**Hand-over after the customer visit: 1U rack tray for patch modules**

The customer makes small audio patch modules for studios and has no way to mount them in a rack. They need a 19-inch, 1U rack tray that holds six side by side, 500 trays a year.

**Modules (fixed):** 70 mm wide, 50 mm deep, 38 mm high. Each has two M3 threads in its underside, 35.6 mm apart across the width and 15 mm in front of the rear face. Sockets at front and back start 3 mm above the underside and must stay clear. Cords plug in at the front; fixed cables leave at the back.

**Rack (fixed):** EIA-310 / IEC 60297, front posts only, 450 mm clear between them. M6 screws at 465.1 mm across and 31.75 mm up. Neighbouring units have standard 43.65 mm panels on a 44.45 mm pitch.

**Targets**
- Six modules with plugs weigh 1 kg. So loaded, the tray must not touch the unit below.
- Plugs take 40 N to push in or pull out.
- A hand pressing with 90 N on the empty tray must not leave it bent.
- Tray mass 0.5 kg at most, as it ships in the modules' parcel.
- It comes out from the front with a screwdriver, neighbours left in place.
- Some studios bond their racks to earth; the tray must be able to join in.
- Indoor use, frequent handling: no rust, no edges that cut cables. Colour off-white.

**Maker:** a sheet-metal job shop. No dedicated dies for this run, and little bench labour.

The designer's answer:

**What the 0.8 mm gap demands**

Panels 43.65 mm high on a 44.45 mm pitch leave 0.8 mm between neighbours. The modules take 38 mm of the height, so the floor has to lie low and be thin. It spans about 432 mm with no support at the rear. The load cases are:

- Six modules: 1 kg, or 10 N spread along the floor, plus the floor's own weight.
- A plug: 40 N, in or out. For strength I size for 50 N.
- A hand: 90 N at mid-span. I size for 100 N.

Sag settles the thickness and the hand settles the steel grade.

**How to hang a floor between two posts**

| Option | For | Against | Verdict |
|---|---|---|---|
| Front panel with a shelf folded back | Very stiff if the panel is whole | Windows for 38 mm modules leave only 5.65 mm of panel height in total, and tie the tray to one module face | Rejected |
| Flat floor with two separate end brackets | Simple bends | 1,000 brackets a year to join, and each joint adds error to the screw spacing | Rejected |
| One sheet: floor, a cheek folded up at each end, an ear folded out from each cheek | No joining; front and back open | Floor has no stiffening edge; four bends add up in the width | Chosen |

A lip along a long edge of the floor would stiffen it. Pointing down, it leaves the rack unit. Pointing up, it covers the sockets, which start 3 mm above the floor. Both long edges therefore stay flat, and the thickness must do the work.

**Floor thickness: sag against mass**

I treat the floor as a beam 50 mm wide and 432 mm long with its ends held from turning. Sag is WL³/(384EI).

| Floor | Load with own weight | Sag, ends fixed | Result |
|---|---|---|---|
| Steel, 1.5 mm | 12.5 N | 0.9 mm | Touches the unit below |
| Aluminium, 2 mm | 11.1 N | 1.0 mm | Touches |
| Steel, 2 mm | 13.3 N | 0.4 mm | Chosen |
| Steel, 2.5 mm | over 13.3 N | less | Tray of about 520 g, over the mass limit |

With ends free to turn, the 2 mm floor would sag five times as much, 2 mm. The cheeks and ears must therefore hold the floor's ends as well as carry its weight. They give a little, so I expect about 0.5 mm in practice, to be tested.

**Steel that springs back from a hand**

At 100 N the mid-span moment with fixed ends is 100 × 432 / 8 = 5,400 N·mm. The section modulus is 50 × 2² / 6 = 33.3 mm³, which gives 162 MPa before any concentration at holes. Mild sheet such as DC01, with a yield that can be as low as 140 MPa, could stay bent. I choose structural steel S355, ordered as the cold-forming grade S355MC, with a yield of 355 MPa. It takes an inside bend radius of one thickness, so all four bends are 2 mm inside.

**Six modules in one even row**

The module threads are 35.6 mm apart. Twelve holes at that one pitch give each module 71.2 mm, which leaves 1.2 mm between 70 mm cases. Six places need 427.2 mm of flat floor. The bends take 4 mm at each end, so the body is 436 mm wide, with 428 mm flat. It passes the 450 mm opening with 7 mm to spare on each side.

The floor is 50 mm deep, like the modules, and the holes lie 15 mm from its rear edge. They are 3.7 mm across, which leaves room for M3 screws and the coat. A raised screw head would use up the gap below, so each hole is countersunk to 6.3 mm from the underside. The sink is (6.3 − 3.7) / 2 = 1.3 mm deep and leaves 0.7 mm of straight hole.

Plug forces pass through these screws into the plane of the floor. There, even with free ends, 50 N gives under 10 MPa. At 40 N, a socket 20 mm above the floor also twists it: 400 N·mm towards each cheek turns mid-span by 400 × 216 / (81,000 × 133) = 0.008 rad, which dips one edge by 0.2 mm.

**Cheeks that are tall only where they work**

The cheeks carry the load forward to the ears, so they reach the panel's top edge there. Towards the rear the moment falls, and full height would only add 17 g. The top edge therefore runs back 20 mm from the post face, then falls at 45° to a rear edge about 10 mm above the underside.

**Ears and the notch at their feet**

The ears make a standard panel, 482.6 by 43.65 mm, and their backs stop against the posts. The slots are 10.3 by 6.8 mm. Around an M6 screw that gives 2.15 mm each way across the rack, for post spacing and bend error, and 0.4 mm up and down, before coating.

At the foot of each ear two bends would run into each other. A notch reaches 1 mm past both bends so that each folds freely. The floor's load passes round this notch into the ear, so its inner corners have a 2 mm radius.

**Making it on a standard brake**

| Piece | Material | Process | What it asks of the shape |
|---|---|---|---|
| Tray, 1 off | Structural steel S355 (S355MC), 2 mm | Laser-cut blank, brushed edges, four press-brake bends, drilled countersinks, off-white powder coat | One bend radius; slots clear of the die; notches where bends meet; holes with room for the coat |

At 500 a year without dedicated dies, a laser cuts the outline, holes and slots. The ears are bent first, then the cheeks the other way, all on one 50 mm long segment of a 12 mm V die. For the cheek bends the floor's front edge lies flush with the segment's end, and the bent ear hangs past it, 3 mm clear at its flat face and 1 mm at the start of its bend. A continuous die would foul the ear.

The slots start 7.4 mm from the ear bend, clear of the die opening. The low rear end of the cheek reaches about 8 mm from the bend's centre line, past the 6 mm half-opening, so it still rests on the die.

The countersinks are drilled in a jig after bending. At twelve a tray that is 6,000 a year, and whether it counts as little bench labour isn't shown until the shop has worked out the time. Brushing takes off sharp edges before the powder goes on.

**Bought parts, all fitted by the user**

- Twelve M3 countersunk screws, ISO 7046.
- Four M6 rack screws with cage nuts.
- For bonded racks, two DIN 6798 A toothed washers, which bite through the coat under one rack screw on each ear.

**Order of assembly**

1. On the bench, stand the modules on the floor, start two screws in each from below, line up the faces and tighten.
2. Clip the cage nuts into the posts and slide the tray in, holding up its middle, until the ears meet them.
3. Start the lower screws, then the upper ones, with the toothed washers if used.
4. Lift the tray by its middle modules until the screws meet the lower edges of the slots and the ears stand upright, then tighten.
5. Connect the cables and tie them to the rack, so that they do not twist the floor, with enough slack to draw the tray out.

**Check against the brief**

| Target | Verdict |
|---|---|
| Rack fit | Met: 482.6 by 43.65 mm panel, 436 mm body, slots at 465.1 and 31.75 mm |
| Six modules, sockets clear | Met: 428 mm of flat floor for 427.2 mm, no lip at front or back |
| Loaded tray clear of the unit below | To be tested: about 0.5 mm of sag against 0.8 mm with the screws centred. Any downward bow in the floor comes off the 0.3 mm left, so the drawing needs a flatness limit before release. Mounted 0.4 mm low in its slots, or with its ears tilted in them, the tray can touch, hence the lift in step 4 |
| Plug force 40 N | Met for strength, against 355 MPa: under 10 MPa in the plane of the floor, and 50 × 15.5 / (38.65 × 2² / 6) = 30 MPa in an ear that takes the whole pull. Touching the unit below is to be tested, as the twist adds about 0.2 mm to the sag |
| 90 N hand leaves no bend | To be tested: estimated peak of 320 MPa at the notches under 100 N, against 355 MPa |
| Mass 0.5 kg at most | Met: 415 g |
| Out from the front | To be tested: four screws, then straight out if the rear cables have slack to follow. Once unscrewed, the floor can sag up to 2 mm and catch on the unit below, so its middle must be held up. The tray has no grip for this between its neighbours: one must be added, or lifting by the modules shown to work |
| Earth bonding | To be tested with the toothed washers. They bond the tray but not the modules, as the countersinks are coated |
| No rust, no sharp edges, off-white | Brushed and powder coated; coat to be tested |

The flat floor is the weak part. It should spring back from a hand, but does not stay in its unit meanwhile. With nothing below, 100 N pushes it down an estimated 7 mm, and a few newtons at mid-span of a full tray are enough to touch the unit below. That is the price of keeping the sockets clear, and it stays open: the customer must be asked whether the tray may touch the unit below when handled. If not, the floor must be made stiffer, and thicker sheet for that needs a higher mass limit. The other trade-off is that a module can only be changed with the tray out, because the unit below hides its screws.

design.py (build123d, millimetres) builds the pieces and their assembly, and ends with product, the parts list, where each made piece names the folder of its shop programs. Its other words: bodies: what moves as one, the first standing still; order: each copy with the way it comes from, and how far; stands: false if it is held, hung or bolted down; mounted: what a wall, door or bench holds; carries: the load of its use; yearly: how many are made in a year; spec: the ratings, loads, sizes and flows of such a product; tools: tool points with their payload.

FILE: design.py
"""1U, 19 inch rack tray for six small patch modules, folded from one steel blank."""

from build123d import *


GRADE = "S355MC to EN 10149-2, pickled"  # cold-forming sheet, which bends at one thickness along and across the grain
MATERIAL = "structural steel S355"
SHEET = 2
BEND_R = 2  # inside radius of all four bends
CORNER_R = 1.5  # free corners of ears and cheeks
RELIEF = 1  # how far the notch under each ear reaches past the bends
RELIEF_R = 2  # the floor's load passes round this corner into the ear

# Ears: EIA-310 / IEC 60297, 19 inch, 1U, slotted for M6, M5 or 10-32 screws
# The tray is bonded by a DIN 6798 A toothed washer under one of the rack's screws on each ear
PANEL_W = 482.6
HEIGHT = 43.65
RACK_PITCH_X = 465.1
RACK_PITCH_Z = 31.75
SLOT_L = 10.3
SLOT_W = 6.8
SLOT_R = 1.5

# Floor and cheeks: they pass the 450 opening between EIA-310 posts
BODY_W = 436
FLOOR_DEPTH = 50
CHEEK_SLOPE = 33  # the top rear corner is cut back this far, at 45 degrees

# Two M3 clearance holes for each module; the modules and their screws are sold apart
HOLE_COUNT = 12
HOLE_PITCH = 35.6
HOLE_FROM_REAR = 15
HOLE_D = 3.7
SINK_D = 6.3  # 90 degree countersink in the underside for flush ISO 7046 M3 heads

# The origin lies in the middle, on the floor's underside and in the plane of the posts' faces.
OUTER_R = BEND_R + SHEET
CHEEK_X = BODY_W / 2  # outer face of a cheek
FRONT_Y = -BEND_R - RELIEF  # front edge of the floor
REAR_Y = FRONT_Y - FLOOR_DEPTH
NOTCH_X = CHEEK_X + BEND_R + RELIEF  # the notch's edge on the ear
NOTCH_Z = OUTER_R + RELIEF
HOLES = [((i - (HOLE_COUNT - 1) / 2) * HOLE_PITCH, REAR_Y + HOLE_FROM_REAR) for i in range(HOLE_COUNT)]
SLOTS = [(RACK_PITCH_X / 2, (HEIGHT + side * RACK_PITCH_Z) / 2) for side in (-1, 1)]


def make_tray():
    with BuildPart() as tray:
        # Right cheek and ear: an angle standing on end
        with BuildSketch() as angle:
            Polygon((CHEEK_X, REAR_Y), (CHEEK_X, 0), (PANEL_W / 2, 0), (PANEL_W / 2, SHEET),
                    (CHEEK_X - SHEET, SHEET), (CHEEK_X - SHEET, REAR_Y), align=None)
            fillet(angle.vertices().sort_by_distance((CHEEK_X, 0))[0], BEND_R)
            fillet(angle.vertices().sort_by_distance((CHEEK_X - SHEET, SHEET))[0], OUTER_R)
        extrude(amount=HEIGHT)
        fillet(tray.edges().filter_by(Axis.Y).group_by(Axis.X)[-1], CORNER_R)

        # Sloping rear of the cheek
        chamfer(tray.edges().filter_by(Axis.X).group_by(Axis.Y)[0].sort_by(Axis.Z)[-1], CHEEK_SLOPE)
        fillet(tray.edges().filter_by(Axis.X).filter_by_position(Axis.Y, REAR_Y, FRONT_Y).sort_by(Axis.Z)[-2:], CORNER_R)

        # Relief notch where the two bends meet, and room for the floor's bend
        with Locations((NOTCH_X, FRONT_Y, NOTCH_Z)):
            Box(2 * OUTER_R, 2 * OUTER_R, NOTCH_Z, align=(Align.MAX, Align.MIN, Align.MAX), mode=Mode.SUBTRACT)
        fillet(tray.edges().filter_by(Axis.Y).sort_by_distance((NOTCH_X, 0, 0))[0], CORNER_R)
        with Locations((CHEEK_X, FRONT_Y, OUTER_R)):
            Box(SHEET, FLOOR_DEPTH, OUTER_R, align=Align.MAX, mode=Mode.SUBTRACT)

        # Rack slots, and the same end on the left
        with BuildSketch(Plane.XZ):
            with Locations(*SLOTS):
                RectangleRounded(SLOT_L, SLOT_W, SLOT_R)
        extrude(amount=-SHEET, mode=Mode.SUBTRACT)
        mirror(about=Plane.YZ)

        # Floor, bent up into both cheeks
        with BuildSketch(Plane.XZ.offset(-FRONT_Y)):
            with Locations((0, HEIGHT / 2)):
                RectangleRounded(BODY_W, HEIGHT, OUTER_R)
                RectangleRounded(BODY_W - 2 * SHEET, HEIGHT - 2 * SHEET, BEND_R, mode=Mode.SUBTRACT)
            Rectangle(BODY_W, OUTER_R, align=(Align.CENTER, Align.MIN), mode=Mode.INTERSECT)
        extrude(amount=FLOOR_DEPTH)

        # Round ends of both relief notches
        notches = tray.edges().filter_by_position(Axis.Z, NOTCH_Z, NOTCH_Z).sort_by(Axis.X)
        fillet([notches[0], notches[-1], *notches.group_by(Axis.Y)[0]], RELIEF_R)

        # Module holes, countersunk from below
        with Locations(*[Location(at, (180, 0, 0)) for at in HOLES]):
            CounterSinkHole(HOLE_D / 2, SINK_D / 2, counter_sink_angle=90)
    return tray.part


if __name__ == "__main__":
    assembly = Compound(children=[
        Location() * make_tray(),  # Tray-1
    ])

product = {
    "name": "1U 19 inch rack tray for six patch modules",
    "yearly": 500,
    "pieces": {"Tray": {"folder": "tray", "material": MATERIAL, "finish": "#e4e2dc paint"}},  # off-white powder coat
    "bodies": {"frame": ["Tray-1"]},
    "order": [{"put": ["Tray-1"]}],
    "stands": False,
    "mounted": ["Tray-1"],  # held at its ears only, by four screws that belong to the rack
    "carries": [{"on": ["Tray-1"], "newtons": 10}],  # the rated load: six modules with their plugs
    "spec": {
        "size": [PANEL_W, SHEET - REAR_Y, HEIGHT],
        "grams": 415,
        "mates": [["Tray-1", "rack 19 1U"]],
        "swap": {"pull": [0, 1, 0], "grip": "Tray-1", "tools": True},  # modules are changed with the tray out
        "loads": [
            {"on": "Tray-1", "newtons": 50, "way": [0, -1, 0], "at": [0, REAR_Y + HOLE_FROM_REAR, SHEET]},  # a plug pushed home
            {"on": "Tray-1", "newtons": 100, "way": [0, 0, -1], "at": [0, (FRONT_Y + REAR_Y) / 2, SHEET]},  # a hand: it springs back
        ],
    },
}
